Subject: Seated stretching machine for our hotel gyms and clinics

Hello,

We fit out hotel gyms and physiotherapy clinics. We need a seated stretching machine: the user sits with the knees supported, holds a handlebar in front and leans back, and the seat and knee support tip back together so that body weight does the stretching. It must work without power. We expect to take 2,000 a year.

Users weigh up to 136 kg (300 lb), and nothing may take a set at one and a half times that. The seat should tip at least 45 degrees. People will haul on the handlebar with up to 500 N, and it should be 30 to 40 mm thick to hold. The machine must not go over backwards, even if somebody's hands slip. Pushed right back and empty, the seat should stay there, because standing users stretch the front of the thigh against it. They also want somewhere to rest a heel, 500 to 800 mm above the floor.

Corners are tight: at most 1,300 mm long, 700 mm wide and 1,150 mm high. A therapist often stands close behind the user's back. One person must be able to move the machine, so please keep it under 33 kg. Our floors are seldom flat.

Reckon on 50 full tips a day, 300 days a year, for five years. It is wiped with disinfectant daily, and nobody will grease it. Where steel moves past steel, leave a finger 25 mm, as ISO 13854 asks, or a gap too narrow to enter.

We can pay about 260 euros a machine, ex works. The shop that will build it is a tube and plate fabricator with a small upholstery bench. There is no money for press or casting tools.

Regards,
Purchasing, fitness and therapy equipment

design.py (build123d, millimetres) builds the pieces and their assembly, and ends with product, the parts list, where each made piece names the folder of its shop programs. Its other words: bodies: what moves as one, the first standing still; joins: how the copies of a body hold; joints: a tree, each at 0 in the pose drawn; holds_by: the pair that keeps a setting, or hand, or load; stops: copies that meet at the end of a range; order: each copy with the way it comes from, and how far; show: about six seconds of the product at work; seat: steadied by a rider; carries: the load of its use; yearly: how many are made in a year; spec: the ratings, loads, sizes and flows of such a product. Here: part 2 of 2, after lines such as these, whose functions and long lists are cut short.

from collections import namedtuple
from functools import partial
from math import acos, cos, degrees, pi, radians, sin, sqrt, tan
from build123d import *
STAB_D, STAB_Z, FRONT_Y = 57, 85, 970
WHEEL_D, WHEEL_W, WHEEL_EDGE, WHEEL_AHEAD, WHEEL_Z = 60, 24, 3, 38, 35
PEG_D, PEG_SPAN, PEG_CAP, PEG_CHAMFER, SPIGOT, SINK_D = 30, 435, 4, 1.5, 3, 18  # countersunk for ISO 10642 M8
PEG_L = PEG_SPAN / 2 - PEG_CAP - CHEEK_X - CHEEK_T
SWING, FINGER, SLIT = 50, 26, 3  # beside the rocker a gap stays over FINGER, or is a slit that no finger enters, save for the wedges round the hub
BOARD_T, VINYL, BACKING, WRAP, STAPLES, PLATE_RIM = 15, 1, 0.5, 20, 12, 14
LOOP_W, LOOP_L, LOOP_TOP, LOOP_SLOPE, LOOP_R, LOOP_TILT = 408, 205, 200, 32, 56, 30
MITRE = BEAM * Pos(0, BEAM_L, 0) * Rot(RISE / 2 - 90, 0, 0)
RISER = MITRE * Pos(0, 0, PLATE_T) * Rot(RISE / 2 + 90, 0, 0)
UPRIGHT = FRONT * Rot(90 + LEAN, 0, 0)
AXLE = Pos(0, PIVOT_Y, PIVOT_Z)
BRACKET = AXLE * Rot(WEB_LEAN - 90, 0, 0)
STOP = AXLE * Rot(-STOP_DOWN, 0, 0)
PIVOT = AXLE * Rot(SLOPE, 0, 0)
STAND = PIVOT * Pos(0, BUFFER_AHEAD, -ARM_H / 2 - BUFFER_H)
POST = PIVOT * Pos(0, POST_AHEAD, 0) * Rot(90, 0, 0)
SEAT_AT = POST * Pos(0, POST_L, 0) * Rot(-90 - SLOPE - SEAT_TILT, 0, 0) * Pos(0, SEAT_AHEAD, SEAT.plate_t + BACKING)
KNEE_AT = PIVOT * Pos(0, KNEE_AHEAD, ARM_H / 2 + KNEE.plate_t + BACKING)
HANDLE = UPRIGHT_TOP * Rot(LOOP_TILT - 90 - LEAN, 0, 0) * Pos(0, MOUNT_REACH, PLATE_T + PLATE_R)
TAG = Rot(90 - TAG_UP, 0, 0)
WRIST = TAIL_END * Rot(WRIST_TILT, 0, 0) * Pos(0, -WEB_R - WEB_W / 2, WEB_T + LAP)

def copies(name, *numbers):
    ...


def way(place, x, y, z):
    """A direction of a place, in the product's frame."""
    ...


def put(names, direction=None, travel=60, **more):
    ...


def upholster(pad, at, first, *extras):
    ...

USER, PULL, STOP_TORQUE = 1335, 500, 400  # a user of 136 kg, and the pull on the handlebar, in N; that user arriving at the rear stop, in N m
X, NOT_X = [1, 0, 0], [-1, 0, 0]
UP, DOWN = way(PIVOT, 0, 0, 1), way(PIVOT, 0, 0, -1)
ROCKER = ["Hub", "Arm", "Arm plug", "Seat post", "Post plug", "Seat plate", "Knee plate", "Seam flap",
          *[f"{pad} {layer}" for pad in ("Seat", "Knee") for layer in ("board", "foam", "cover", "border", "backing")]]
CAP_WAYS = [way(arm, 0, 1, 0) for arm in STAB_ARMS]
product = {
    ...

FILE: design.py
    "bodies": {
        "frame": ["Beam-1"],
        "rocker": [*[f"{name}-1" for name in ROCKER],
                   *[c for name, count in (("Stop lug", 2), ("Bush", 2), ("Staple", 2 * STAPLES), ("T-nut", 8), ("Washer", 8), ("Pad bolt", 4), ("Knee bolt", 4))
                     for c in copies(name, *range(1, count + 1))]],
        "wheel": ["Wheel-1"],
    },

    "joins": [
        # MIG welds
        *[[f"{a}-1", f"{b}-1", "weld"] for a, b in (
            ("Rear stabiliser", "Beam"), ("Leg", "Beam"), ("Mitre plate", "Beam"), ("Riser", "Mitre plate"), ("Riser", "Upright"),
            ("Upright", "Front stabiliser"), ("Crossbar", "Upright"), ("Pivot bracket", "Leg"), ("Hub strip", "Pivot bracket"), ("Stop plate", "Beam"), ("Buffer stand", "Beam"),
            ("Hub", "Arm"), ("Seat post", "Arm"), ("Seat plate", "Seat post"), ("Knee plate", "Arm"), ("Loop", "Mount"))],
        *[[f"{name}-{n}", f"{host}-1", "weld"] for n in (1, 2) for name, host in (
            ("Wheel tab", "Front stabiliser"), ("Mount liner", "Upright"), ("Stop lug", "Hub"), ("Stop lug", "Arm"),
            ("Stop cheek", "Beam"), ("Stop cheek", "Leg"), ("Stop cheek", "Stop plate"))],
        # bosses, ribbed plugs, rivet nuts, bushes and grips
        *[[f"Foot boss-{n}", host, "weld"] for n, host in enumerate(2 * ["Rear stabiliser-1"] + 2 * ["Front stabiliser-1"], 1)],
        *[[f"{name}-{n}", host, "press"] for name, host in (("Rear end cap", "Rear stabiliser-1"), ("End cap", "Front stabiliser-1")) for n in (1, 2)],
        *[[f"Small rivet nut-{n}", host, "crimp"] for n, host in enumerate(2 * ["Rear stabiliser-1"] + 2 * ["Upright-1"], 1)],
        ["Arm plug-1", "Arm-1", "press"], ["Post plug-1", "Seat post-1", "press"],
        *[[f"{name}-{n}", host, "press"] for name, host in (("Bush", "Hub-1"), ("Crossbar grip", "Crossbar-1")) for n in (1, 2)],
        *[[f"T-nut-{n}", host, "press"] for n, host in enumerate(4 * ["Seat board-1"] + 4 * ["Knee board-1"], 1)],  # held by their prongs
        *[[f"{pad} {a}-1", f"{pad} {b}-1", how] for pad in ("Seat", "Knee") for a, b, how in (("foam", "board", "glue"), ("cover", "border", "sew"))],
        ["Strap collar-1", "Mount-1", "tie"],  # wound round it and sewn shut
        ["Seam flap-1", "Seat border-1", "sew"], ["Strap tail-1", "Strap collar-1", "sew"],
        *[join for n in (1, 2) for join in ([f"Wrist loop-{n}", "Strap tail-1", "sew"], [f"Wrist cuff-{n}", f"Wrist loop-{n}", "sew"])],
    ],
    "joints": [
        {"name": "tip", "type": "hinge", "on": "frame", "moves": "rocker", "at": list(PIVOT.position), "axis": X, "range": [0, SWING], "holds_by": "hand"},
        {"name": "wheel", "type": "hinge", "on": "frame", "moves": "wheel", "at": [0, FRONT_Y + WHEEL_AHEAD, WHEEL_Z], "axis": X},
    ],
    "stops": [{"joint": "tip", "at": 0, "between": ["Arm-1", "Buffer-1"]}, {"joint": "tip", "at": SWING, "between": ["Stop lug-1", "Stop buffer-1"]}],
    "order": [
        put("Beam-1"), put("Rear stabiliser-1", [0, -1, 0]), put("Leg-1", [0, 0, 1]), put("Pivot bracket-1", way(BRACKET, 0, 0, 1)), put("Hub strip-1", way(BRACKET, 0, 0, 1)),
        put(copies("Stop cheek", 1, 2), [0, 1, 0], 150), put("Stop plate-1", way(STOP, 0, 0, 1)), put("Buffer stand-1", UP),
        put("Mitre plate-1", way(MITRE, 0, 0, 1)), put("Riser-1", way(RISER, 0, 1, 0)), put("Upright-1", way(RISER, 0, 1, 0)),
        put("Front stabiliser-1", way(UPRIGHT, 0, -1, 0)), put(copies("Wheel tab", 1, 2), [0, WHEEL_AHEAD, WHEEL_Z - STAB_Z]), put("Crossbar-1", X, 220),
        put(copies("Mount liner", 1, 2), X, 80), put(copies("Foot boss", 1, 2, 3, 4), [0, 0, -1]),  # the frame is drilled, tapped and coated before the next step
        put(copies("Small rivet nut", 1, 2), way(TAG, 0, 0, 1)), put(copies("Small rivet nut", 3, 4), way(UPRIGHT, 0, 0, 1)),
        put("Buffer-1", UP), put("Buffer nut-1", path=[way(STAND, 0, 0, -30), way(STAND, 0, -60, 0)]),
        put("Stop buffer-1", path=[way(STOP, 0, 0, -22), [0, -20, 10], [0, 0, 130]]), put("Lock nut-4", way(STOP, 0, 0, 1), 20),
        *[step for n in (1, 2, 3, 4) for step in ({"group": f"foot {n}", "steps": [put([f"Foot-{n}", f"Foot stud-{n}"]), put(f"Foot nut-{n}", [0, 0, 1])]}, put(f"@foot {n}", [0, 0, -1]))],
        *[put([f"Rear end cap-{n}", f"End cap-{n}"], out) for n, out in enumerate(CAP_WAYS, 1)],
        put("Crossbar grip-1", NOT_X, 120), put("Crossbar grip-2", X, 120),
        put("Rating plate-1", way(TAG, 0, 0, 1)), put(copies("Plate screw", 1, 2), way(TAG, 0, 0, 1)),
        {"group": "wheel", "steps": [put("Wheel-1"), put("Wheel spacer-1", X)]}, put("@wheel", [0, WHEEL_AHEAD, WHEEL_Z - STAB_Z]),
        put("Wheel bolt-1", NOT_X), put("Lock nut-1", X),
        upholster("Seat", SEAT_AT, 0, put("Seam flap-1", way(SEAT_AT, 0, -1, -1))), upholster("Knee", KNEE_AT, 1),
        {"group": "rocker", "steps": [
            put("Arm-1"), put("Hub-1", way(PIVOT, 0, -1, 0)), put("Stop lug-1", DOWN), put("Stop lug-2", DOWN), put("Knee plate-1", UP),
            put("Seat post-1", way(POST, 0, 1, 0)), put("Seat plate-1", way(SEAT_AT, 0, 0, 1)),  # the rocker is reamed and coated before the next step
            put("Bush-1", NOT_X), put("Bush-2", X), put("Arm plug-1", way(PIVOT, 0, 1, 0)), put("Post plug-1", way(POST, 0, -1, 0)),
            put("@Seat", way(SEAT_AT, 0, 0, 1)),
            put(copies("Washer", 1, 2, 3, 4), way(SEAT_AT, 0, 0, -1), 10), put(copies("Pad bolt", 1, 2, 3, 4), way(SEAT_AT, 0, 0, -1), 30),
            put("@Knee", UP), put(copies("Washer", 5, 6, 7, 8), DOWN), put(copies("Knee bolt", 1, 2, 3, 4), DOWN),
            put("Journal-1", X, 120)]},
        put("@rocker", way(BRACKET, 0, -1, 0.2), 150, turn={"at": list(AXLE.position), "axis": X, "angle": 35}),
        put(copies("Thrust washer", 1, 2), [0, 0, 1]), put("Shaft-1", NOT_X, 280),  # the washers slip in between journal and cheeks, and the shaft picks them up
        *[put(f"{name}-{n}", side, 170) for name in ("Foot peg", "Peg cap", "Peg screw") for n, side in ((1, NOT_X), (2, X))],
        put("Placard-1", way(UPRIGHT, 0, 0, 1)), put(copies("Plate screw", 3, 4), way(UPRIGHT, 0, 0, 1)),
        {"group": "strap", "steps": [
            put(copies("Wrist loop", 1, 2)), put("Wrist cuff-1", way(WRIST, 0, 1, 0)), put("Wrist cuff-2", way(WRIST, 0, -1, 0)),
            put("Strap tail-1", in_place="threaded"), put("Strap collar-1", way(HANDLE, 0, 0, -1))]},
        {"group": "handlebar", "steps": [
            put("Loop-1"), put("Mount-1", way(HANDLE, 0, -1, -1)),  # the handlebar is dipped before the next step
            put("@strap", in_place="threaded")]},  # the collar slips over the mount's open end
        put("@handlebar", way(UPRIGHT, 0, 1, 0), 100), put(copies("Mount bolt", 1, 2), NOT_X, 100), put(copies("Lock nut", 2, 3), X),
    ],
    "show": [{"move": {"tip": SWING}, "seconds": 2.5}, {"move": {"tip": SWING - 15}, "seconds": 1}, {"move": {"tip": SWING}, "seconds": 1}, {"move": {"tip": 0}, "seconds": 2}],
    "carries": [{"on": ["Seat cover-1"], "newtons": USER}],
    "seat": "Seat cover-1",

    "spec": {"size": [1140, 610, 1040], "grams": 27000, "loads": [
        {"on": "Loop-1", "newtons": PULL, "way": [0, -1, 0], "at": list((HANDLE * Pos(0, -LOOP_L, 0)).position)},
        {"on": "Foot peg-2", "newtons": USER, "way": [0, 0, -1], "at": list((PIVOT * Pos(PEG_SPAN / 2 - PEG_L / 2, 0, 0)).position)},
        {"joint": "tip", "newton_metres": STOP_TORQUE}]},
}
